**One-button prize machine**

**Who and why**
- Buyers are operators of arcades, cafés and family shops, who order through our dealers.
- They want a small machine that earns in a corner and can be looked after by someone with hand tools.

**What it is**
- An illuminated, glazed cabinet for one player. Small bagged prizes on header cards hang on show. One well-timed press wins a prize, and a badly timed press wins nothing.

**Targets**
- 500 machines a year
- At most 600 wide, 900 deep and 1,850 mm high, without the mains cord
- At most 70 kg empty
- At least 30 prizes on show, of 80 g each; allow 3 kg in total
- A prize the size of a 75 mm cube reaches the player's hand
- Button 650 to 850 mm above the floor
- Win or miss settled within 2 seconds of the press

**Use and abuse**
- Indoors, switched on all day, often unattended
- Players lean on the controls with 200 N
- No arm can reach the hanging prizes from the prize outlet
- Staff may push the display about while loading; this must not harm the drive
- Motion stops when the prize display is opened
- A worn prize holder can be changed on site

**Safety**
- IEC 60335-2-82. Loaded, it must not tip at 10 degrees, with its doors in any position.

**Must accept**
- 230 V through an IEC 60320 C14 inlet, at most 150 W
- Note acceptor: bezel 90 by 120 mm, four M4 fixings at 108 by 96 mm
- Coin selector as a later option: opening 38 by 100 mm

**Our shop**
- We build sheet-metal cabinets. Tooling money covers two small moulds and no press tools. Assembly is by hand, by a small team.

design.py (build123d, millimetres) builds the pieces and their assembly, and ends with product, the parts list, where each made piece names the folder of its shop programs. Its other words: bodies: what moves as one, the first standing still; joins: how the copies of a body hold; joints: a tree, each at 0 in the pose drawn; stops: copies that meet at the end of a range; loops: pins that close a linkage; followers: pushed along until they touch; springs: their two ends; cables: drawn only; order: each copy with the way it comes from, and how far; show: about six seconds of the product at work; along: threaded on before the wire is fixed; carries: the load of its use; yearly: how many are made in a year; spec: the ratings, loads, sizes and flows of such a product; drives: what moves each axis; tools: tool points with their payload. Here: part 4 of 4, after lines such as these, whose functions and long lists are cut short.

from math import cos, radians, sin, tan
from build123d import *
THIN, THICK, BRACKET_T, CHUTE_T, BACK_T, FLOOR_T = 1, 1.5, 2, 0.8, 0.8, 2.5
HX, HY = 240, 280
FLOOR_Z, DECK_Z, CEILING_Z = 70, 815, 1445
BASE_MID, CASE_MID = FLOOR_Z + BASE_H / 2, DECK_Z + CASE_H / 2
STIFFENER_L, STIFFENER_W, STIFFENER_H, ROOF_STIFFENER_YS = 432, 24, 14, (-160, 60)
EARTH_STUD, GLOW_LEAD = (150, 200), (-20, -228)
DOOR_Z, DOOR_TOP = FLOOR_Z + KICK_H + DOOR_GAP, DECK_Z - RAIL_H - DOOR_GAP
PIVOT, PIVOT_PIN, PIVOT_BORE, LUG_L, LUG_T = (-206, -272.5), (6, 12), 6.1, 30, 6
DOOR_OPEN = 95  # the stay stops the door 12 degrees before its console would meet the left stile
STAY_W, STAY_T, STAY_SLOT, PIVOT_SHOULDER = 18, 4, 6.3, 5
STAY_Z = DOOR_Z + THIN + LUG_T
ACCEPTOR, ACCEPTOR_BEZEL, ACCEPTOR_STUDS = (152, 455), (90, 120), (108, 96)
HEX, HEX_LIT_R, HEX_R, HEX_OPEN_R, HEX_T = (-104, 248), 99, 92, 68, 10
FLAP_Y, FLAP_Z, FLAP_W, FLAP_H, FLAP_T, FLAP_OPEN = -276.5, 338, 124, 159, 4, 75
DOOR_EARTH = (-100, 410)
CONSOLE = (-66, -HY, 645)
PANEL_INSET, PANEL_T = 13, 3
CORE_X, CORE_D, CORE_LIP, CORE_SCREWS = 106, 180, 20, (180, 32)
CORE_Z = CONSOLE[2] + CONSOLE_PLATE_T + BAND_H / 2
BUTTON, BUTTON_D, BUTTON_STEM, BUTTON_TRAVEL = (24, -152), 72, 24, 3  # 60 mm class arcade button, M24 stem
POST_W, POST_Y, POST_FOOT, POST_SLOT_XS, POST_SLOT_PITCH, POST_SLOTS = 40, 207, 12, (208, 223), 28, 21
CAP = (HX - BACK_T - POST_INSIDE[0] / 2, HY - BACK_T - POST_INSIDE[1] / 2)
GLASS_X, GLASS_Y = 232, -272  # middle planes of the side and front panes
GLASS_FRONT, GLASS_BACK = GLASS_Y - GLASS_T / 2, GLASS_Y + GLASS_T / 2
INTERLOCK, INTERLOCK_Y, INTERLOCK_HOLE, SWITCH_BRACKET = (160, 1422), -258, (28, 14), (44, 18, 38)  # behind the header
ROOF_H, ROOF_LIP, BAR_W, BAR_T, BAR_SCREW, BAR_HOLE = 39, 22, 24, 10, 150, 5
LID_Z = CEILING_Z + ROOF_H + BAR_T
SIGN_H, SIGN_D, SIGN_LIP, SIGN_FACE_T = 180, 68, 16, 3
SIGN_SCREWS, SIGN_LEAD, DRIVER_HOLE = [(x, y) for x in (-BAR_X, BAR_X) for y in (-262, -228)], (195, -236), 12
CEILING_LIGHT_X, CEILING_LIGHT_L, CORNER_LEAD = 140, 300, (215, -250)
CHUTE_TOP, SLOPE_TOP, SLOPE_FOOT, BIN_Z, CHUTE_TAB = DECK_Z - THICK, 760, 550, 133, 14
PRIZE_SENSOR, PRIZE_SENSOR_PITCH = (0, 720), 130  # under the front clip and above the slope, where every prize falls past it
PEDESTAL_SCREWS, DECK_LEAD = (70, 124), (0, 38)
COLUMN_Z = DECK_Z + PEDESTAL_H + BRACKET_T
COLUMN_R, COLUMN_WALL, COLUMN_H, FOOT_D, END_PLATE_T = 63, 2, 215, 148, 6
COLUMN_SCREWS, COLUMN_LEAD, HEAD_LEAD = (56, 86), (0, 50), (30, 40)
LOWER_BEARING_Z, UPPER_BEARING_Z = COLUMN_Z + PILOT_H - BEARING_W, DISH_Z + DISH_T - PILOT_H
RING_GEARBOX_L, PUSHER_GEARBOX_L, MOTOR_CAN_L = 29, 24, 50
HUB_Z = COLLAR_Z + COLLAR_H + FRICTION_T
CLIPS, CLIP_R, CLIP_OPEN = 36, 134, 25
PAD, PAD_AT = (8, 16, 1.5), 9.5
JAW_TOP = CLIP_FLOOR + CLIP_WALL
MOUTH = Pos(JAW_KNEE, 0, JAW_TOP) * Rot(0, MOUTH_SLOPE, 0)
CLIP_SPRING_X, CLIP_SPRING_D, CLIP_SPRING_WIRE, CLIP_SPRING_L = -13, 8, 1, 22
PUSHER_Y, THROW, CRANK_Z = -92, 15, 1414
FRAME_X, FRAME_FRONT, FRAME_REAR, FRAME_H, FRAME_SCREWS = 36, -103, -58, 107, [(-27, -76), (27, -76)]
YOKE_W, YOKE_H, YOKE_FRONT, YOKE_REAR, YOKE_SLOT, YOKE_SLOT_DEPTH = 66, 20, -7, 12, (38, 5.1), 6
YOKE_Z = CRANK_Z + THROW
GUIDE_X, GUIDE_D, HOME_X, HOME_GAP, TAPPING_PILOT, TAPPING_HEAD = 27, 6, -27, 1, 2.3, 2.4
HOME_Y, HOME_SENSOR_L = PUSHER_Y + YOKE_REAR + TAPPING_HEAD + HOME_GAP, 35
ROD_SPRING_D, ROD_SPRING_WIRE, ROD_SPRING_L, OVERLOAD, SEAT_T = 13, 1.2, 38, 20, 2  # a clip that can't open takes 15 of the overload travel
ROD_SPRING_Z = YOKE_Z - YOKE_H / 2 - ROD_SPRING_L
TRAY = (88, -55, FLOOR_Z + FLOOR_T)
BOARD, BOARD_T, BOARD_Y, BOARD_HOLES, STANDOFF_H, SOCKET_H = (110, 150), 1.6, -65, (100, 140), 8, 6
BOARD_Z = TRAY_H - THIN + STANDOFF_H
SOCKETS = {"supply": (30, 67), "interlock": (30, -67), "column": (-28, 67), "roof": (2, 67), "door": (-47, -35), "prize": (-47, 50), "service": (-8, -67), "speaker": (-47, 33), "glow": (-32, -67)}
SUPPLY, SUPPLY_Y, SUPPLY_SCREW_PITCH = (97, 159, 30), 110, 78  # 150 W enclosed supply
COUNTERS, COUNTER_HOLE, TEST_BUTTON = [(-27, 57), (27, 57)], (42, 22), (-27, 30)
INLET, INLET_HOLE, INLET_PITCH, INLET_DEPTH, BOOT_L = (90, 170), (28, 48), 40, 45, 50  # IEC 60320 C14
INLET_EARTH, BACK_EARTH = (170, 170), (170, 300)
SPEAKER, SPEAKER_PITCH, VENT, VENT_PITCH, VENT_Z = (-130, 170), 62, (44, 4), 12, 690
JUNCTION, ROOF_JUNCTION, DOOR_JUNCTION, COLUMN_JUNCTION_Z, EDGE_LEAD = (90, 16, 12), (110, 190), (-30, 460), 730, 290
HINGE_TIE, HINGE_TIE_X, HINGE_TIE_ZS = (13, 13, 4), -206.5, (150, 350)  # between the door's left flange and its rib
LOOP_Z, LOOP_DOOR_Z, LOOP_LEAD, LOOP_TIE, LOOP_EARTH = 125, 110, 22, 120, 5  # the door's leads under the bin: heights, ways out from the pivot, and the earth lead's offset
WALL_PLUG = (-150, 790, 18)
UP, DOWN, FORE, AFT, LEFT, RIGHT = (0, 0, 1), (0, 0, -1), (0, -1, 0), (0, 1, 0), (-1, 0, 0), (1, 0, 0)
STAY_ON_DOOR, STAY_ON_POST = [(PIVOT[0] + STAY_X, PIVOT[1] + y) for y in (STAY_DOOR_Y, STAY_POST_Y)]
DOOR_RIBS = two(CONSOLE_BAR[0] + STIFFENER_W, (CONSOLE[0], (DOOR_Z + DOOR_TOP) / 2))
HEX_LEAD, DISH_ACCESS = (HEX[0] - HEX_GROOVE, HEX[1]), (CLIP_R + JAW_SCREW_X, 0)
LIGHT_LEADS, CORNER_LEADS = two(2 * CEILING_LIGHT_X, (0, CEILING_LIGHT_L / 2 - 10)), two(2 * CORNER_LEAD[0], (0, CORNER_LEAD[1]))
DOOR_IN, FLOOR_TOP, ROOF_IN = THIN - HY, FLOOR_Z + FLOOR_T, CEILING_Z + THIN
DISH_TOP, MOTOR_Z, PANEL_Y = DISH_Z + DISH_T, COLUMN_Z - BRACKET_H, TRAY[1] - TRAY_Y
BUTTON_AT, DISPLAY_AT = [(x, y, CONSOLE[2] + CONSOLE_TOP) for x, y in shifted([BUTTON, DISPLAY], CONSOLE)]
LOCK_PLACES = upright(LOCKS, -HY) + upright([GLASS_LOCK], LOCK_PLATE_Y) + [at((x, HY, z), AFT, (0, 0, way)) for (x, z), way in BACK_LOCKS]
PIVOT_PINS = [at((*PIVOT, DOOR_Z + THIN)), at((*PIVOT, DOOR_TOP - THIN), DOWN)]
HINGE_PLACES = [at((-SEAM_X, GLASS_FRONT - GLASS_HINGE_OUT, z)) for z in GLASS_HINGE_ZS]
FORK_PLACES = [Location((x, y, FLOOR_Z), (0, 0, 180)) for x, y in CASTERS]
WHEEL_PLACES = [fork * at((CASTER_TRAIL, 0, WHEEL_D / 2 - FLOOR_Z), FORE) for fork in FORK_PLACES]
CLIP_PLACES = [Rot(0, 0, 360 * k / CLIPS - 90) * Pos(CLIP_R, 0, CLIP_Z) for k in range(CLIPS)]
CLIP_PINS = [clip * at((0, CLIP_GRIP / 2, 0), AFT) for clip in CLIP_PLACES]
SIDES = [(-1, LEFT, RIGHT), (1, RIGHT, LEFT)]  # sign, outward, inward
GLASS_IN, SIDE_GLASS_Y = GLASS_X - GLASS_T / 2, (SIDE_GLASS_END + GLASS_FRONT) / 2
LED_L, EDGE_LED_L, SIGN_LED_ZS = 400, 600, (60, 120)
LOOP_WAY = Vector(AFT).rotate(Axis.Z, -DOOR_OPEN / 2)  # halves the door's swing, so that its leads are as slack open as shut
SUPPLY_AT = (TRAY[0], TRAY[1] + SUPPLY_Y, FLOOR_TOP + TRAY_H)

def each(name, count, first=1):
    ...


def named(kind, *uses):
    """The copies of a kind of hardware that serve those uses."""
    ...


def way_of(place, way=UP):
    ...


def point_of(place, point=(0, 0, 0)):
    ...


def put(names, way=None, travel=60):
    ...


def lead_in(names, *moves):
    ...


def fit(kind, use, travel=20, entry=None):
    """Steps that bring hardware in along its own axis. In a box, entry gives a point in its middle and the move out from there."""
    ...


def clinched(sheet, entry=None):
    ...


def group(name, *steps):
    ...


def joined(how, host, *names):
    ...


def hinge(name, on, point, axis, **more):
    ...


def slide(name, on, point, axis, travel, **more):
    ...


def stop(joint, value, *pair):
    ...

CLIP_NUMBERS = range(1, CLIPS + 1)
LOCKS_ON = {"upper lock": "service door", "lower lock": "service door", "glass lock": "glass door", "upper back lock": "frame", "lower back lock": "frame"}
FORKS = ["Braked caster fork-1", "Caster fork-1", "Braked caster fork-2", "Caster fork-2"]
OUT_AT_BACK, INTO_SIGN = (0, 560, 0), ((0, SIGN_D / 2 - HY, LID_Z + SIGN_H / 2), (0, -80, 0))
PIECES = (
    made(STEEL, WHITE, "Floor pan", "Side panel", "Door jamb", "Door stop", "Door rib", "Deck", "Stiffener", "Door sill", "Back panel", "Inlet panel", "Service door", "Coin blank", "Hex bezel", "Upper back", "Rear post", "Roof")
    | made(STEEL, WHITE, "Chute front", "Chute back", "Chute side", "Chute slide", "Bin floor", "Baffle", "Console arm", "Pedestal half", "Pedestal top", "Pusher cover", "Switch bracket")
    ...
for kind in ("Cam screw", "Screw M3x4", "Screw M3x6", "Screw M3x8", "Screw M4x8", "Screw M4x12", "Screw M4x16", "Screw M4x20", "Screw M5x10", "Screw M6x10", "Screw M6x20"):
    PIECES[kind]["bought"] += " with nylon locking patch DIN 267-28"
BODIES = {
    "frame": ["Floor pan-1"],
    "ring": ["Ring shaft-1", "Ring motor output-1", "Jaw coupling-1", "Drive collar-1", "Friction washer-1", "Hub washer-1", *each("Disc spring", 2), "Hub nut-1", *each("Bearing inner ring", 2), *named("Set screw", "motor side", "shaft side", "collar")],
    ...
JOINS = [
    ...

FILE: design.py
    ["Bearing inner ring-1", "Ring shaft-1", "press"], ["Bearing inner ring-2", "Ring shaft-1", "glue"],
    ["Crank pin-1", "Crank-1", "press"], ["Inlet boot-1", "Mains inlet-1", "press"], ["Boot tie-1", "Inlet boot-1", "clamp"],
    ["Cord connector-1", "Mains inlet-1", "press"],  # it is plugged in and held by its contacts
    *joined("clamp", "Corner pane-1", *each("Glass hinge fixed leaf", 2)),
    *joined("clamp", "Glass door-1", *each("Glass hinge moving leaf", 2)),
    *joined("snap", "Electrics tray-1", "Counter-1", "Counter-2", "Test button-1"), ["Door switch-1", "Switch bracket-1", "snap"],
]

JOINTS = [
    hinge("ring", "frame", (0, 0, UPPER_BEARING_Z), UP),
    hinge("slip hub", "ring", (0, 0, HUB_Z), UP, holds_by=["Friction washer-1", "Ring hub-1"]),
    hinge("crank", "frame", (0, FRAME_REAR, CRANK_Z), FORE),
    slide("pusher", "frame", (0, PUSHER_Y, YOKE_Z), DOWN, 2 * THROW),
    slide("overload", "pusher", (0, PUSHER_Y, YOKE_Z), UP, OVERLOAD, after={"crank": 180}),
    hinge("service door", "frame", (*PIVOT, DOOR_Z), DOWN, range=[0, DOOR_OPEN], after={"upper lock": 90, "lower lock": 90}),
    hinge("stay", "service door", (*STAY_ON_DOOR, STAY_Z), UP),
    hinge("flap", "service door", (HEX[0], FLAP_Y, FLAP_Z), RIGHT, range=[0, FLAP_OPEN], holds_by="hand"),
    slide("button", "service door", BUTTON_AT, DOWN, BUTTON_TRAVEL),
    hinge("glass door", "frame", point_of(HINGE_PLACES[0]), DOWN, range=[0, 180], after={"glass lock": 90}),
    *[hinge(name, on, point_of(place), way_of(place, DOWN), range=[0, 90], holds_by=[f"Lock body-{k}", f"Lock plug-{k}"]) for k, ((name, on), place) in enumerate(zip(LOCKS_ON.items(), LOCK_PLACES), 1)],
    *[hinge(f"swivel {k}", "frame", point_of(place), UP) for k, place in enumerate(FORK_PLACES, 1)],
    *[hinge(f"wheel {k}", f"swivel {k}", point_of(place), way_of(place)) for k, place in enumerate(WHEEL_PLACES, 1)],
    *[hinge(f"clip {k}", "slip hub", point_of(place), way_of(place, FORE), range=[0, CLIP_OPEN]) for k, place in enumerate(CLIP_PLACES, 1)],
]

STOPS = [
    stop("overload", 0, "Rod clip-2", "Yoke-1"), stop("overload", OVERLOAD, "Spring seat-1", "Yoke-1"),
    stop("service door", 0, "Service door-1", "Door stop-1"), stop("service door", DOOR_OPEN, "Door stay-1", *named("Pivot screw", "post")),
    stop("flap", 0, "Prize flap-1", "Flap bumper-1"), stop("flap", FLAP_OPEN, "Prize flap-1", "Baffle-1"),
    stop("glass door", 0, "Lock pad-1", "Corner pane-2"), stop("glass door", 180, "Glass hinge moving leaf-1", "Glass hinge fixed leaf-1"),
    *[stop("button", end, "Button dome-1", "Button body-1") for end in (0, BUTTON_TRAVEL)],
    *[stop(name, end, f"Lock plug-{k}", f"Lock body-{k}") for k, name in enumerate(LOCKS_ON, 1) for end in (0, 90)],
    *[stop(f"clip {k}", 0, f"Clip pad-{CLIPS + k}", f"Clip pad-{k}") for k in CLIP_NUMBERS],
    *[stop(f"clip {k}", CLIP_OPEN, f"Clip lever-{k}", f"Clip jaw-{k}") for k in CLIP_NUMBERS],
]

ORDER = [
    *clinched("Floor pan-1"),
    put(["Floor lug-1", "Stay post-1"], UP),
    group("left side", *clinched("Side panel-1"), put("Door jamb-1", UP, 760)), put("@left side", UP),
    group("right side", *clinched("Side panel-2"), put("Door jamb-2", UP, 760), put("Door stop-1", UP, 540)), put("@right side", UP),
    group("deck", *clinched("Deck-1"), put(["Pivot lug-1", "Door stop-2", *each("Deck beam", 2)], DOWN), put(each("Side channel", 2), UP), put(each("Front channel", 2), UP),
          group("sill", *clinched("Door sill-1")), put("@sill", UP)),
    put("@deck", UP),
    *fit("Grommet", "deck"), put("Cable bush-4", DOWN), *fit("Screw M3x6", "sill"), *fit("Screw M6x10", "anchors"),
    put("Ballast plate-1", DOWN), *fit("Screw M6x20", "ballast"),
    *[put([f"Caster plate-{k}", fork, f"Caster wheel-{k}"], DOWN) for k, fork in enumerate(FORKS, 1)], *fit("Screw M6x10", "casters"),
    group("glow", put("Floor light bar-1"), put("Pink LED strip-3", AFT)), put("@glow", DOWN, 80), *fit("Wave washer M4", "glow"), *fit("Screw M4x16", "glow"),
    group("back wall", put("Upper back-1"), put(each("Rear post", 2), FORE, 90), put(each("Post cap", 2), DOWN), put(each("Post cap", 2, 3), UP),
          put(each("Mirror tape", 2), FORE, 90), put("Mirror-1", FORE, 90), put(each("Edge LED strip", 2), FORE)),
    put("@back wall", UP), *fit("Screw M5x10", "posts", 40, ((0, 200, 700), OUT_AT_BACK)), lead_in("Loom bush-1", (0, 0, -50), (-60, 0, 0), OUT_AT_BACK),
    group("column",
          put("Column foot-1"), put("Column shell-1", UP), put("Column head-1", UP),
          lead_in("Cable bush-1", (0, 0, 20), (0, -130, 0)), lead_in("Column LED ring-1", (0, 0, 10), (0, -130, 0)),
          put("Bearing housing-1", DOWN), *fit("Housing screw", "lower"),
          group("spindle", put("Ring shaft-1"), put(["Bearing outer ring-1", "Bearing inner ring-1"], DOWN)),
          group("upper bearing", put("Bearing housing-2"), put(["Bearing outer ring-2", "Bearing inner ring-2"], DOWN)),
          put("@spindle", UP, 280), group("dish", put("Dish-1"), put("Dish rim-1", UP)), put("@dish", UP, 70), put("Cable bush-2", UP, 70), put("@upper bearing", UP, 70), *fit("Housing screw", "upper"),
          put("Drive collar-1", UP), *fit("Set screw", "collar"), put("Friction washer-1", UP),
          group("hub", put("Ring hub-1"), put("Index disc-1", DOWN), *fit("Screw M3x6", "index disc")), put("@hub", UP),
          put("Hub washer-1", UP), put("Disc spring-1", UP), put("Disc spring-2", UP), put("Hub nut-1", UP),
          lead_in("Index sensor-1", (0, 20, 0), (0, 0, 60)), *fit("Screw M3x10", "index sensor"),
          group("ring drive", put("Motor bracket-1"), put(["Ring motor-1", "Ring motor output-1"], DOWN), *fit("Screw M3x6", "ring motor"), put("Jaw coupling-1", UP), *fit("Set screw", "motor side")),
          put("@ring drive", DOWN), *fit("Screw M4x8", "bracket"), *fit("Set screw", "shaft side"),
          group("pedestal", *clinched("Pedestal half-1"), group("pedestal rear", *clinched("Pedestal half-2")), put("@pedestal rear", UP, 220), put("Pedestal top-1", UP)),
          put("@pedestal", DOWN, 170), *fit("Screw M4x8", "column"), put("Column window-1", FORE, 140)),
    put("@column", UP, 650), lead_in(named("Screw M5x10", "pedestal"), (0, 0, -40), OUT_AT_BACK),
    lead_in("Chute fence-1", (0, 0, 30), (0, -220, 0)), *fit("Wave washer M4", "fence"), *fit("Screw M4x8", "fence"),
    group("carousel", put("Clip ring-1"),
          *[move for k, (place, pin) in enumerate(zip(CLIP_PLACES, CLIP_PINS), 1) for move in (
              group(f"clip {k}", put(f"Clip jaw-{k}"), put([f"Clip pad-{k}", f"Clip spring-{k}"], UP, 40),
                    group(f"lever {k}", put(f"Clip lever-{k}"), put(f"Clip pad-{CLIPS + k}", DOWN, 10)), put(f"@lever {k}", UP, 45),
                    put(f"Clip pin-{k}", way_of(place, AFT), 30), put(f"Pin clip-{k}", way_of(pin, FORE), 30)),
              put(f"@clip {k}", UP, 55))],
          *fit("Clip screw", "clips")),
    put("@carousel", UP, 190), *fit("Screw M4x12", "ring"),
    group("door", *clinched("Service door-1"), put("Console bar-1", AFT), put([*each("Door rib", 2), "Stay lug-1"], AFT), put("Rib grommet-1", AFT),
          put("Coin blank-1", FORE), *fit("Blank bolt", "blank"), *fit("Nut M4", "blank"),
          *[put([f"Lock body-{k}", f"Lock plug-{k}"], FORE) for k in (1, 2)], put(each("Lock nut", 2), AFT),
          group("surround", *clinched("Hex bezel-1"), put("Hex diffuser-1", AFT), put("Hex LED strip-1", AFT)), put("@surround", FORE), *fit("Dome nut", "bezel"),
          put(["Junction block-2", "Tie mount-5", *each("Hinge tie mount", 2), *each("Flap bumper", 2)], AFT),
          group("flap", put(["Flap hinge fixed leaf-1", "Flap hinge moving leaf-1"]), put("Prize flap-1", AFT), put("Flap strip-1", AFT), *fit("Screw M3x12", "flap"), *fit("Flap nut", "flap")),
          put("@flap", AFT), *fit("Nut M3", "flap hinge"),
          put(["Note acceptor-1", "Note box-1"], AFT, 80), *fit("Nut M4", "acceptor"),
          put("Earth terminal-2", AFT), put("Toothed washer-2", AFT), *fit("Nut M4", "door earth"),
          group("console frame", *clinched("Console bar-2"), *[move for k in (1, 2) for move in (group(f"arm {k}", *clinched(f"Console arm-{k}")), put(f"@arm {k}", FORE))]),
          put("@console frame", FORE), *fit("Screw M5x12", "console"), put("Cable bush-3", AFT), put("Console LED strip-1", FORE, 180),
          group("console shell", put("Console base-1"), put("Console band-1", UP)), put("@console shell", FORE, 200), *fit("Wave washer M4", "console base"), *fit("Screw M4x20", "console base", 25),
          group("controls", put("Console rim-1"), put("Display pad-1", UP), put("Credit display-1", UP), put("Console panel-1", UP), put(["Button body-1", "Button dome-1"], UP), put("Button nut-1", DOWN)),
          put("@controls", UP, 120), *fit("Wave washer M4", "console top"), *fit("Screw M4x20", "console top", 25)),
    put("@door", FORE, 120), put("Pivot washer-1", FORE, 40),
    *[lead_in(f"Pivot pin-{k}", way_of(pin, (0, 0, 20)), OUT_AT_BACK) for k, pin in enumerate(PIVOT_PINS, 1)], put("Pivot clip-1", AFT, 20), put("Pivot clip-2", AFT, 20),
    lead_in("Door stay-1", (0, 0, 10), OUT_AT_BACK), *fit("Pivot screw", "stay"), *fit("Pivot screw", "post"),
    lead_in("Lock cam-1", (0, 100, 0), (-60, 0, 0), (0, 470, 0)), lead_in("Lock cam-2", (0, 100, 0), (-60, 0, 0), (0, 470, 0)), *fit("Cam screw", "cams"),
    group("chute", put("Bin floor-1"), put("Chute side-1", UP, 700), put("Baffle-1", RIGHT, 200), put("Chute slide-1", UP, 700), put("Chute back-1", UP, 700), put("Chute front-1", FORE),
          put("Prize sensor-1", AFT, 100), *fit("Sensor screw", "prize sensor"), put("Tie mount-6", DOWN)),
    lead_in("@chute", (0, 0, -26), (0, 580, 0)), lead_in(named("Nut M4", "chute"), (0, 0, -40), OUT_AT_BACK),
    group("electrics", *clinched("Electrics tray-1"), put("Power supply-1", UP, 80), *fit("Screw M3x4", "supply"), put("Main board-1", UP, 80), *fit("Screw M3x6", "board"),
          put(["Counter-1", "Counter-2", "Test button-1"], FORE)),
    lead_in("@electrics", (0, 0, 20), (0, 580, 0)), *fit("Nut M4", "tray"),
    *[lead_in(name, (0, 0, 20), (0, 100, 0)) for name in ("Earth terminal-1", "Toothed washer-1")], *fit("Nut M4", "earth"), lead_in(["Junction block-3", *each("Tie mount", 4)], (-40, 0, 0), OUT_AT_BACK),
    group("back", *clinched("Back panel-1"), *[put([f"Lock body-{k}", f"Lock plug-{k}"], AFT) for k in (4, 5)], put(each("Lock nut", 2, 4), FORE), put(each("Lock cam", 2, 4), FORE), *fit("Cam screw", "back cams"),
          put("Earth terminal-3", FORE), put("Toothed washer-3", FORE), *fit("Nut M4", "back earth")),
    lead_in("@back", (0, 0, -15), (0, 60, 0)), *fit("Screw M4x8", "back"),
    group("inlet", *clinched("Inlet panel-1"), put("Speaker-1", FORE), *fit("Nut M4", "speaker"), put("Mains inlet-1", AFT), *fit("Screw M3x8", "inlet"), *fit("Nut M3", "inlet"), put("Inlet boot-1", FORE), put("Boot tie-1", FORE),
          put("Earth terminal-4", FORE), put("Toothed washer-4", FORE), *fit("Nut M4", "inlet earth")),
    put("@inlet", AFT, 90), *fit("Blind rivet", "inlet panel"),
    put(each("Side gasket", 2) + each("Front gasket", 2), UP, 650),
    *[move for k, (_, out, inward) in enumerate(SIDES, 1) for move in (group(f"pane {k}", put(f"Side pane-{k}"), put(f"Side header-{k}", out), put(f"Edge LED strip-{k + 2}", inward)), put(f"@pane {k}", UP, 650))],
    group("glass front", put("Glass door-1"), put(["Front header-1", "Lock pad-1"], FORE), put("Lock plate-1", FORE), put(["Lock body-3", "Lock plug-3"], FORE), put("Lock washer-1", AFT), put("Lock hook-1", AFT), put("Lock nut-3", AFT),
          *[put([f"Glass hinge fixed leaf-{k}", f"Glass hinge moving leaf-{k}"], LEFT) for k in (1, 2)], put("Corner pane-1", LEFT), put("Corner pane-2", AFT), put("Lock keeper-1", AFT), put("Lock cam-3", AFT), *fit("Cam screw", "glass cam")),
    put("@glass front", UP, 650),
    group("roof", *clinched("Roof-1", ((0, 0, CEILING_Z + ROOF_H / 2), (0, 0, 60))), put(each("Stiffener", 2), UP), put(["Switch bracket-1", *each("Side channel", 2, 3)], DOWN), put(each("Front channel", 2, 3), DOWN),
          put(each("Side gasket", 2, 3) + each("Front gasket", 2, 3) + each("Ceiling light", 2), DOWN), *fit("Grommet", "roof"), put("Junction block-1", UP), put("Door switch-1", FORE),
          group("pusher", *clinched("Pusher frame-1"),
                put("Home sensor-1", AFT), put("Sensor nut-1", FORE), put("Sensor nut-2", AFT),
                put(["Pusher motor-1", "Pusher motor output-1"], AFT), *fit("Screw M3x6", "pusher motor"),
                put("Rod bush-1", DOWN), lead_in("Rod bush-2", (0, 0, -15), (0, -40, 0)), lead_in("Bush nut-1", (0, 0, 15), (0, -40, 0)), put("Bush nut-2", UP),
                group("crank", put("Crank-1"), put("Crank pin-1", AFT)), put("@crank", FORE), *fit("Set screw", "crank"),
                group("yoke", put("Yoke-1"), put("Home screw-1", AFT), put("Overload spring-1", DOWN), put("Spring seat-1", DOWN)), put("@yoke", FORE),
                put(["Pusher rod-1", "Guide rod-1"], UP, 140), put(each("Rod clip", 2) + each("Guide clip", 2), FORE)),
          put("@pusher", DOWN), *fit("Screw M4x8", "frame"),
          group("cover", *clinched("Pusher cover-1")), put("@cover", DOWN, 130), *fit("Screw M4x8", "cover")),
    put("@roof", UP, 140), *fit("Screw M5x10", "roof"), *[lead_in(f"Loom bush-{k}", (0, 0, 20), (-40 * s, 0, 0), (0, 0, 60)) for k, s in ((2, -1), (3, 1))],
    put(["Cross light bar-2", *each("Side light bar", 2)], UP), put(["Pink LED strip-2", *each("Pink LED strip", 2, 4)], UP),
    group("sign", *clinched("Sign box-1", INTO_SIGN), *fit("Grommet", "sign"), put(each("Sign LED strip", 2), FORE, 80),
          put("Cross light bar-1", DOWN), *fit("Wave washer M4", "front bar"), *fit("Screw M4x16", "front bar"), put("Pink LED strip-1", DOWN)),
    put("@sign", UP), *fit("Screw M4x16", "sign", SIGN_H + 20), put("Sign face-1", FORE), *fit("Wave washer M3", "sign face"), *fit("Screw M3x8", "sign face"),
    put("Roof lid-1", UP, 190), *fit("Screw M4x16", "lid"),
    put("Cord connector-1", AFT), put("Wall plug-1", UP),
]


def run(body, d, *points):
    """A cable's way through the points on one body, with each corner rounded to four diameters."""
    points = [Vector(*p) for p in points]
    legs = [b - a for a, b in zip(points, points[1:])]
    way = [(points[0], legs[0])]
    for k, (corner, a, b) in enumerate(zip(points[1:], legs, legs[1:])):
        room = min(a.length * (0.9 if k == 0 else 0.48), b.length * (0.9 if k == len(legs) - 2 else 0.48))
        back = min(4 * d * max(tan(radians(a.get_angle(b) / 2)), 0.5), room)
        way += [(corner - a.normalized() * back, a), (corner + b.normalized() * back, b)]
    return [[body, [round(v, 2) for v in p], [round(v, 3) for v in leg.normalized()]] for p, leg in way + [(points[-1], legs[-1])]]


def cable(d, colour, *points, body="frame"):
    return {"d": d, "finish": f"{colour} rubber", "through": run(body, d, *points)}


def twin(*points, body="frame"):
    """A red and a black wire side by side: the two leads of a light, motor or switch."""
    points, wires = [Vector(*p) for p in points], []
    for colour, aside in (("red", Vector(0.5, 0.5, 0.5)), ("black", Vector(-0.5, -0.5, -0.5))):
        way = [p + aside for p in points]
        for end, leg in ((0, points[1] - points[0]), (-1, points[-1] - points[-2])):
            way[end] -= leg.normalized() * aside.dot(leg.normalized())
        wires.append(cable(1.4, colour, *way, body=body))
    return wires


def to_door(d, colour, offset, on_frame, on_door):
    """Crosses to the door in a free bow under the bin, and climbs tied on the hinge line, inside the door's flange and clear of the chute."""
    tied = [Vector(*PIVOT, LOOP_Z - offset) + LOOP_WAY * (LOOP_TIE + along) for along in (45, -10)]
    x, y, z = PIVOT[0] - offset, DOOR_IN + HINGE_TIE[2] + d / 2, LOOP_DOOR_Z - offset
    riser = [(PIVOT[0], PIVOT[1] + LOOP_LEAD, z), (x, y, z), (x, y, HINGE_TIE_ZS[1] + 20), (x, RIB_RUN, on_door[0][2])]
    return {"d": d, "finish": f"{colour} rubber", "through": run("frame", d, *on_frame, *tied) + run("service door", d, *riser, *on_door)}


def socket(name, rise, dx=0):
    """A keyed socket of the main board, and the point above it where its lead turns."""
    x, y = TRAY[0] + SOCKETS[name][0] + dx, TRAY[1] + BOARD_Y + SOCKETS[name][1]
    return [(x, y, FLOOR_TOP + BOARD_Z + BOARD_T + SOCKET_H), (x, y, rise)]


def terminal(number, rise):
    """The supply's screw terminals: 0 live, 1 neutral, 2 earth, 4 minus, 6 plus."""
    x, y = SUPPLY_AT[0] + 33 - 10 * number, SUPPLY_AT[1] + SUPPLY[1] / 2 - 7
    return [(x, y, SUPPLY_AT[2] + 16), (x, y, rise)]


def roof_pole(pole):
    """From the roof's junction block up to where leads pass over the stiffeners."""
    x, y, z = ROOF_JUNCTION[0] + 6 * pole - 39, ROOF_JUNCTION[1], ROOF_IN + JUNCTION[2]
    return [(x, y, z), (x, y, ROOF_RUN)]


def column_pole(pole):
    """From one of the three small plugs of the block under the deck."""
    y = DECK_LEAD[1] + 25 * pole
    return [(WALL_RUN, y, COLUMN_JUNCTION_Z + JUNCTION[1] / 2), (WALL_RUN, y, 765), (190, DECK_LEAD[1] + 3 * pole, 765)]


def inlet_tab(number):
    """From a tab of the inlet out through the boot's neck."""
    x = INLET[0] + 7.5 - 5 * number
    return [(x, HY - INLET_DEPTH, INLET[1]), (x, 195, INLET[1])]


def door_pole(pole):
    x, y, z = DOOR_JUNCTION[0] + JUNCTION[1] / 2, DOOR_RUN, DOOR_JUNCTION[1] + 15 * pole - 30
    return [(x, y, z), (x + 50 - 6 * pole, y, z)]


ROOF_RUN, DOOR_RUN, WALL_RUN, BAR_LED_Z = 1472, DOOR_IN + 8, HX - THIN - 8, LID_Z - BAR_T / 2
EARTH_RUN, LED_IN, EDGE_LEAD_Z, RIB_RUN = FLOOR_TOP + 2.5, BAR_W + 2, CASE_MID + EDGE_LEAD, DOOR_IN + STIFFENER_H + 5

# Rails: 230 V from the inlet (fuse T2A, switch) to the supply, which gives 24 V 6.5 A; the machine draws 3 A, and 4.5 A at most.
#   Behind the board's 5 A fuse: roof and column lights 1.6 A (fuse 2.5 A), door and floor lights 0.3 A (fuse 1 A),
#   motors 1.8 A at most (fuse 2 A) through the door switch, and the converters' 12 V 2 A and 5 V 2 A, of which the amplifier takes 0.6 A.
# Ring motor: bridge U5, limited to 0.8 A. Index sensor: 5 V, input PD2. Column light: Q2. Each has its plug on the block under the deck.
# Pusher motor: bridge U6, limited to 1 A. Home sensor: 5 V, input PD3. Roof, edge and sign lights: Q1. All on the roof loom.
# Note acceptor (12 V), button and its lamp, display (5 V), console and hexagon lights (Q2): door loom.
# Grey and black cables have several cores. Prize sensor, speaker, counters with test button, door switch and floor light have a socket each. Both motors brake by shorting.
# Opening the glass door stops both motors; with it shut, the test button runs them. The looms' plugs are not drawn
CABLES = [
    cable(7, "black", (INLET[0], HY + 45, INLET[1] - 12), (INLET[0], 390, INLET[1] - 12), (60, 470, 4), (-120, 520, 4), (-290, 640, 4), (-260, WALL_PLUG[1], 4), (WALL_PLUG[0] - 50, *WALL_PLUG[1:]), WALL_PLUG),
    cable(2.5, "brown", *terminal(0, INLET[1]), *inlet_tab(1)[::-1]),
    cable(2.5, "blue", *terminal(1, INLET[1]), *inlet_tab(2)[::-1]),
    cable(2.5, "green", *inlet_tab(3), (inlet_tab(3)[1][0], 195, EARTH_RUN), (EARTH_STUD[0] - 16, EARTH_STUD[1] + 1, EARTH_RUN)),
    cable(2.5, "green", *inlet_tab(0), (130, 195, INLET[1]), (130, HY - 3.5, INLET_EARTH[1]), (INLET_EARTH[0] - 16, HY - 3.5, INLET_EARTH[1])),
    # The back panel's earth lead hangs in a loop, long enough to stand the panel aside
    cable(2.5, "green", (EARTH_STUD[0] - 16, EARTH_STUD[1], EARTH_RUN), (115, 225, EARTH_RUN), (20, 225, EARTH_RUN), (20, 225, 520), (120, 250, 520), (120, 250, BACK_EARTH[1]),
          (130, HY - 3.5, BACK_EARTH[1]), (BACK_EARTH[0] - 16, HY - 3.5, BACK_EARTH[1])),
    cable(2.5, "green", *terminal(2, 135), (101, 170, 135), (101, 170, EARTH_RUN), (110, EARTH_STUD[1] - 1, EARTH_RUN), (EARTH_STUD[0] - 16, EARTH_STUD[1] - 1, EARTH_RUN)),
    to_door(2.5, "green", LOOP_EARTH, [(EARTH_STUD[0] - 16, EARTH_STUD[1], EARTH_RUN), (-100, EARTH_STUD[1], EARTH_RUN), (-85, -80, EARTH_RUN)],
            [(-165, RIB_RUN, DOOR_EARTH[1]), (-138, DOOR_IN + 2.5, DOOR_EARTH[1]), (DOOR_EARTH[0] - 16, DOOR_IN + 2.5, DOOR_EARTH[1])]),
    cable(2.8, "red", *terminal(6, 140), *socket("supply", 140, -2)[::-1]),
    cable(2.8, "black", *terminal(4, 140), *socket("supply", 140, 2)[::-1]),
    cable(6, "black", *socket("column", 225), (WALL_RUN, DECK_LEAD[1], 285), (WALL_RUN, DECK_LEAD[1], COLUMN_JUNCTION_Z - JUNCTION[1] / 2)),
    *twin(*column_pole(-1), (0, 35, 765), (0, 35, 845), (0, 0, 845), (0, 0, MOTOR_Z - RING_GEARBOX_L - MOTOR_CAN_L - 4)),
    cable(2.5, "grey", *column_pole(0), (2, 39, 765), (2, 40, 850), (2, COLUMN_LEAD[1], 890), (2, COLUMN_LEAD[1], 1060), (*HEAD_LEAD, 1200), (*HEAD_LEAD, DISH_TOP + 11), (16, 53, DISH_TOP + 11), (4, 53, DISH_TOP + 11)),
    *twin(*column_pole(1), (-2, 41, 765), (-2, 40, 850), (-2, COLUMN_LEAD[1], 890), (-2, COLUMN_LEAD[1], 1045), (-20, 30, 1045), (-20, 30, COLUMN_Z + END_PLATE_T + 3)),
    cable(6, "black", *socket("roof", 190), (WALL_RUN, 150, 260), (WALL_RUN, 150, 700), (CAP[0], CAP[1] + 2, 750), (CAP[0], CAP[1] + 2, 1472), (ROOF_JUNCTION[0], CAP[1] + 2, 1455), (ROOF_JUNCTION[0], ROOF_JUNCTION[1] + JUNCTION[1] / 2, 1453)),
    *twin(*roof_pole(0), (-28, 30, ROOF_RUN), (-28, 30, 1430), (-20, 45, CRANK_Z), (0, 45, CRANK_Z), (0, FRAME_REAR + PUSHER_GEARBOX_L + MOTOR_CAN_L + 4, CRANK_Z)),
    cable(2.5, "grey", *roof_pole(1), (-31, 26, ROOF_RUN), (-31, 26, YOKE_Z), (HOME_X, -20, YOKE_Z), (HOME_X, HOME_Y + HOME_SENSOR_L, YOKE_Z)),
    *[wire for s, hole in zip((-1, 1), LIGHT_LEADS) for wire in twin(*roof_pole(3 + s), (*hole, ROOF_RUN), (*hole, CEILING_Z))],
    *[wire for s, hole in zip((-1, 1), CORNER_LEADS) for wire in twin(*roof_pole(4 + s), (*hole, ROOF_RUN), (*hole, 1430), (s * 212, GLASS_BACK + 5, 1410), (s * (GLASS_IN - 2), GLASS_BACK + 5, 1400))],
    *[wire for s in (-1, 1) for wire in twin(*roof_pole(7 + s), (s * CAP[0], CAP[1] - 3, ROOF_RUN), (s * CAP[0], CAP[1] - 3, EDGE_LEAD_Z), (s * GLASS_X, 222, EDGE_LEAD_Z), (s * GLASS_X, POST_Y, EDGE_LEAD_Z))],
    *[wire for s in (-1, 1) for wire in twin(*roof_pole(8 + s), (s * 190, 170, BAR_LED_Z), (s * (HX - LED_IN), 170, BAR_LED_Z))],
    *[wire for s in (-1, 1) for wire in twin(*roof_pole(11 + s), (185, s * 235, BAR_LED_Z), (185, s * (HY - LED_IN), BAR_LED_Z))],
    *[wire for s, z in zip((-1, 1), SIGN_LED_ZS) for wire in twin(*roof_pole(12 + s), (SIGN_LEAD[0] + 2 * s, SIGN_LEAD[1], ROOF_RUN), (SIGN_LEAD[0] + 2 * s, SIGN_LEAD[1], LID_Z + z), (SIGN_LEAD[0] + 2 * s, SIGN_D - HY - THICK - 2, LID_Z + z))],
    to_door(6, "black", 0, socket("door", LOOP_Z), [(-157, RIB_RUN, DOOR_JUNCTION[1]), (-130, DOOR_RUN, DOOR_JUNCTION[1]), (DOOR_JUNCTION[0] - JUNCTION[1] / 2, DOOR_RUN, DOOR_JUNCTION[1])]),
    *twin((DOOR_JUNCTION[0] - JUNCTION[1] / 2, DOOR_RUN, DOOR_RIBS[0][1]), (-150, DOOR_RUN, DOOR_RIBS[0][1]), (-168, RIB_RUN + 2, DOOR_RIBS[0][1]), (DOOR_RIBS[0][0], RIB_RUN + 2, DOOR_RIBS[0][1]),
          (DOOR_RIBS[0][0], DOOR_IN + 5, DOOR_RIBS[0][1]), (HEX_LEAD[0], DOOR_RUN, 400), (HEX_LEAD[0], DOOR_RUN, HEX_LEAD[1]), (HEX_LEAD[0], -HY - 1, HEX_LEAD[1]), body="service door"),
    cable(4, "grey", *door_pole(1), (39, RIB_RUN, 445), (ACCEPTOR[0] - 43, RIB_RUN, 445), body="service door"),
    cable(4, "grey", *door_pole(2), (16, -260, CORE_Z), (CONSOLE[0] + 3, -260, CORE_Z), (CONSOLE[0] + 3, -330, CORE_Z), (BUTTON_AT[0], -390, CORE_Z), (BUTTON_AT[0], BUTTON_AT[1] + 5.5, CORE_Z), body="service door"),
    cable(3, "grey", *door_pole(3), (10, -260, CORE_Z + 3), (CONSOLE[0] - 1, -260, CORE_Z + 3), (CONSOLE[0] - 1, -305, CORE_Z + 3), (*DISPLAY_AT[:2], CORE_Z + 6), (*DISPLAY_AT[:2], DISPLAY_AT[2] - PANEL_T - 8), body="service door"),
    *twin(*door_pole(4), (4, -260, CORE_Z - 3), (CONSOLE[0] - 2, -260, CORE_Z - 3), (CONSOLE[0] - 2, -HY - CORE_D - 6, CORE_Z - 3), body="service door"),
    cable(3, "grey", *socket("prize", SLOPE_FOOT), *[(PRIZE_SENSOR[0] + PRIZE_SENSOR_PITCH / 2 + aside, -70, PRIZE_SENSOR[1]) for aside in (25, -7)]),
    *twin(*socket("speaker", 150), (20, 60, 150), (SPEAKER[0], 200, SPEAKER[1]), (SPEAKER[0], HY - THIN - 30, SPEAKER[1])),
    *twin(*socket("interlock", 180), (WALL_RUN, 144, 260), (WALL_RUN, 144, 700), (CAP[0] - 7, CAP[1], 745), (CAP[0] - 7, CAP[1], ROOF_RUN), (190, CAP[1], ROOF_RUN), (CORNER_LEAD[0] - 3, CORNER_LEAD[1], ROOF_RUN),
          (CORNER_LEAD[0] - 3, CORNER_LEAD[1], INTERLOCK[1]), (190, -210, INTERLOCK[1]), (INTERLOCK[0], -210, INTERLOCK[1]), (INTERLOCK[0], INTERLOCK_Y + 30, INTERLOCK[1])),
    *[wire for x, z in COUNTERS for wire in twin(*socket("service", FLOOR_TOP + z, x / 9), (TRAY[0] + x / 2, PANEL_Y + 45, FLOOR_TOP + z))],
    *twin(*socket("service", 111), (TRAY[0] + TEST_BUTTON[0], -220, FLOOR_TOP + TEST_BUTTON[1]), (TRAY[0] + TEST_BUTTON[0], PANEL_Y + 18, FLOOR_TOP + TEST_BUTTON[1])),
    *twin(*socket("glow", 110), (*GLOW_LEAD, 100), (*GLOW_LEAD, FLOOR_Z - 8), (GLOW_LEAD[0], LED_IN - HY, FLOOR_Z - BAR_T / 2)),
]

product = {
    "name": "Prize machine",
    "yearly": 500,
    "pieces": PIECES,
    "bodies": BODIES,
    "joins": JOINS,
    "joints": JOINTS,
    "stops": STOPS,
    "loops": [{"between": ["pusher", "crank"], "at": [0, PUSHER_Y + YOKE_REAR - 3, YOKE_Z], "axis": list(FORE), "type": "slot", "along": list(RIGHT)},
              {"between": ["stay", "frame"], "at": [*STAY_ON_POST, STAY_Z + STAY_T / 2], "axis": list(UP), "type": "slot", "along": list(AFT)}],
    "followers": [{"joint": f"clip {k}", "between": [f"Clip lever-{k}", "Pusher rod-1"], "toward": -1} for k in CLIP_NUMBERS],
    "springs": [
        {"copy": "Overload spring-1", "from": ["overload", [0, PUSHER_Y, ROD_SPRING_Z]], "to": ["pusher", [0, PUSHER_Y, ROD_SPRING_Z + ROD_SPRING_L]]},
        *[{"copy": f"Clip spring-{k}", "from": ["slip hub", point_of(place, (CLIP_SPRING_X, 0, JAW_TOP))], "to": [f"clip {k}", point_of(place, (CLIP_SPRING_X, 0, JAW_TOP + CLIP_SPRING_L))]} for k, place in enumerate(CLIP_PLACES, 1)],
    ],
    "drives": [
        {"joint": "ring", "by": ["Ring motor-1", "Ring motor output-1"], "rated": 1.5, "peak": 2.5, "speed": 36},
        {"joint": "crank", "by": ["Pusher motor-1", "Pusher motor output-1"], "rated": 0.8, "peak": 1.6, "speed": 360},
    ],
    "tools": [{"on": "Clip ring-1", "at": point_of(CLIP_PLACES[0] * MOUTH, (PAD_AT, 0, PAD[2])), "payload_kg": 3}],  # 36 prizes of 80 g, taken at one clip
    "cables": CABLES,
    "order": ORDER,
    "show": [
        {"light": True, "seconds": 0.3},
        {"move": {"ring": 180}, "seconds": 2.5, "steady": True},
        {"move": {"button": BUTTON_TRAVEL}, "seconds": 0.2},
        {"move": {"crank": 180, "button": 0}, "seconds": 0.8},
        {"move": {"crank": 360}, "seconds": 0.8},
        {"move": {"flap": 70}, "seconds": 0.7},
        {"move": {"flap": 0, "glass lock": 90}, "seconds": 0.6},
        {"move": {"glass door": 100}, "seconds": 1.2},
    ],
    "carries": [{"on": ["Clip ring-1"], "newtons": 30}, {"on": ["Console panel-1"], "newtons": 200}],
    "spec": {
        "grams": 67000,
        "volts": 230,
        "watts": 150,  # the supply's rating; the machine takes about 80
        "work": [{"drive": "crank", "by": "motor", "out": "pusher", "travel": 2 * THROW, "newtons": 16, "rated": 800}],
    },
}
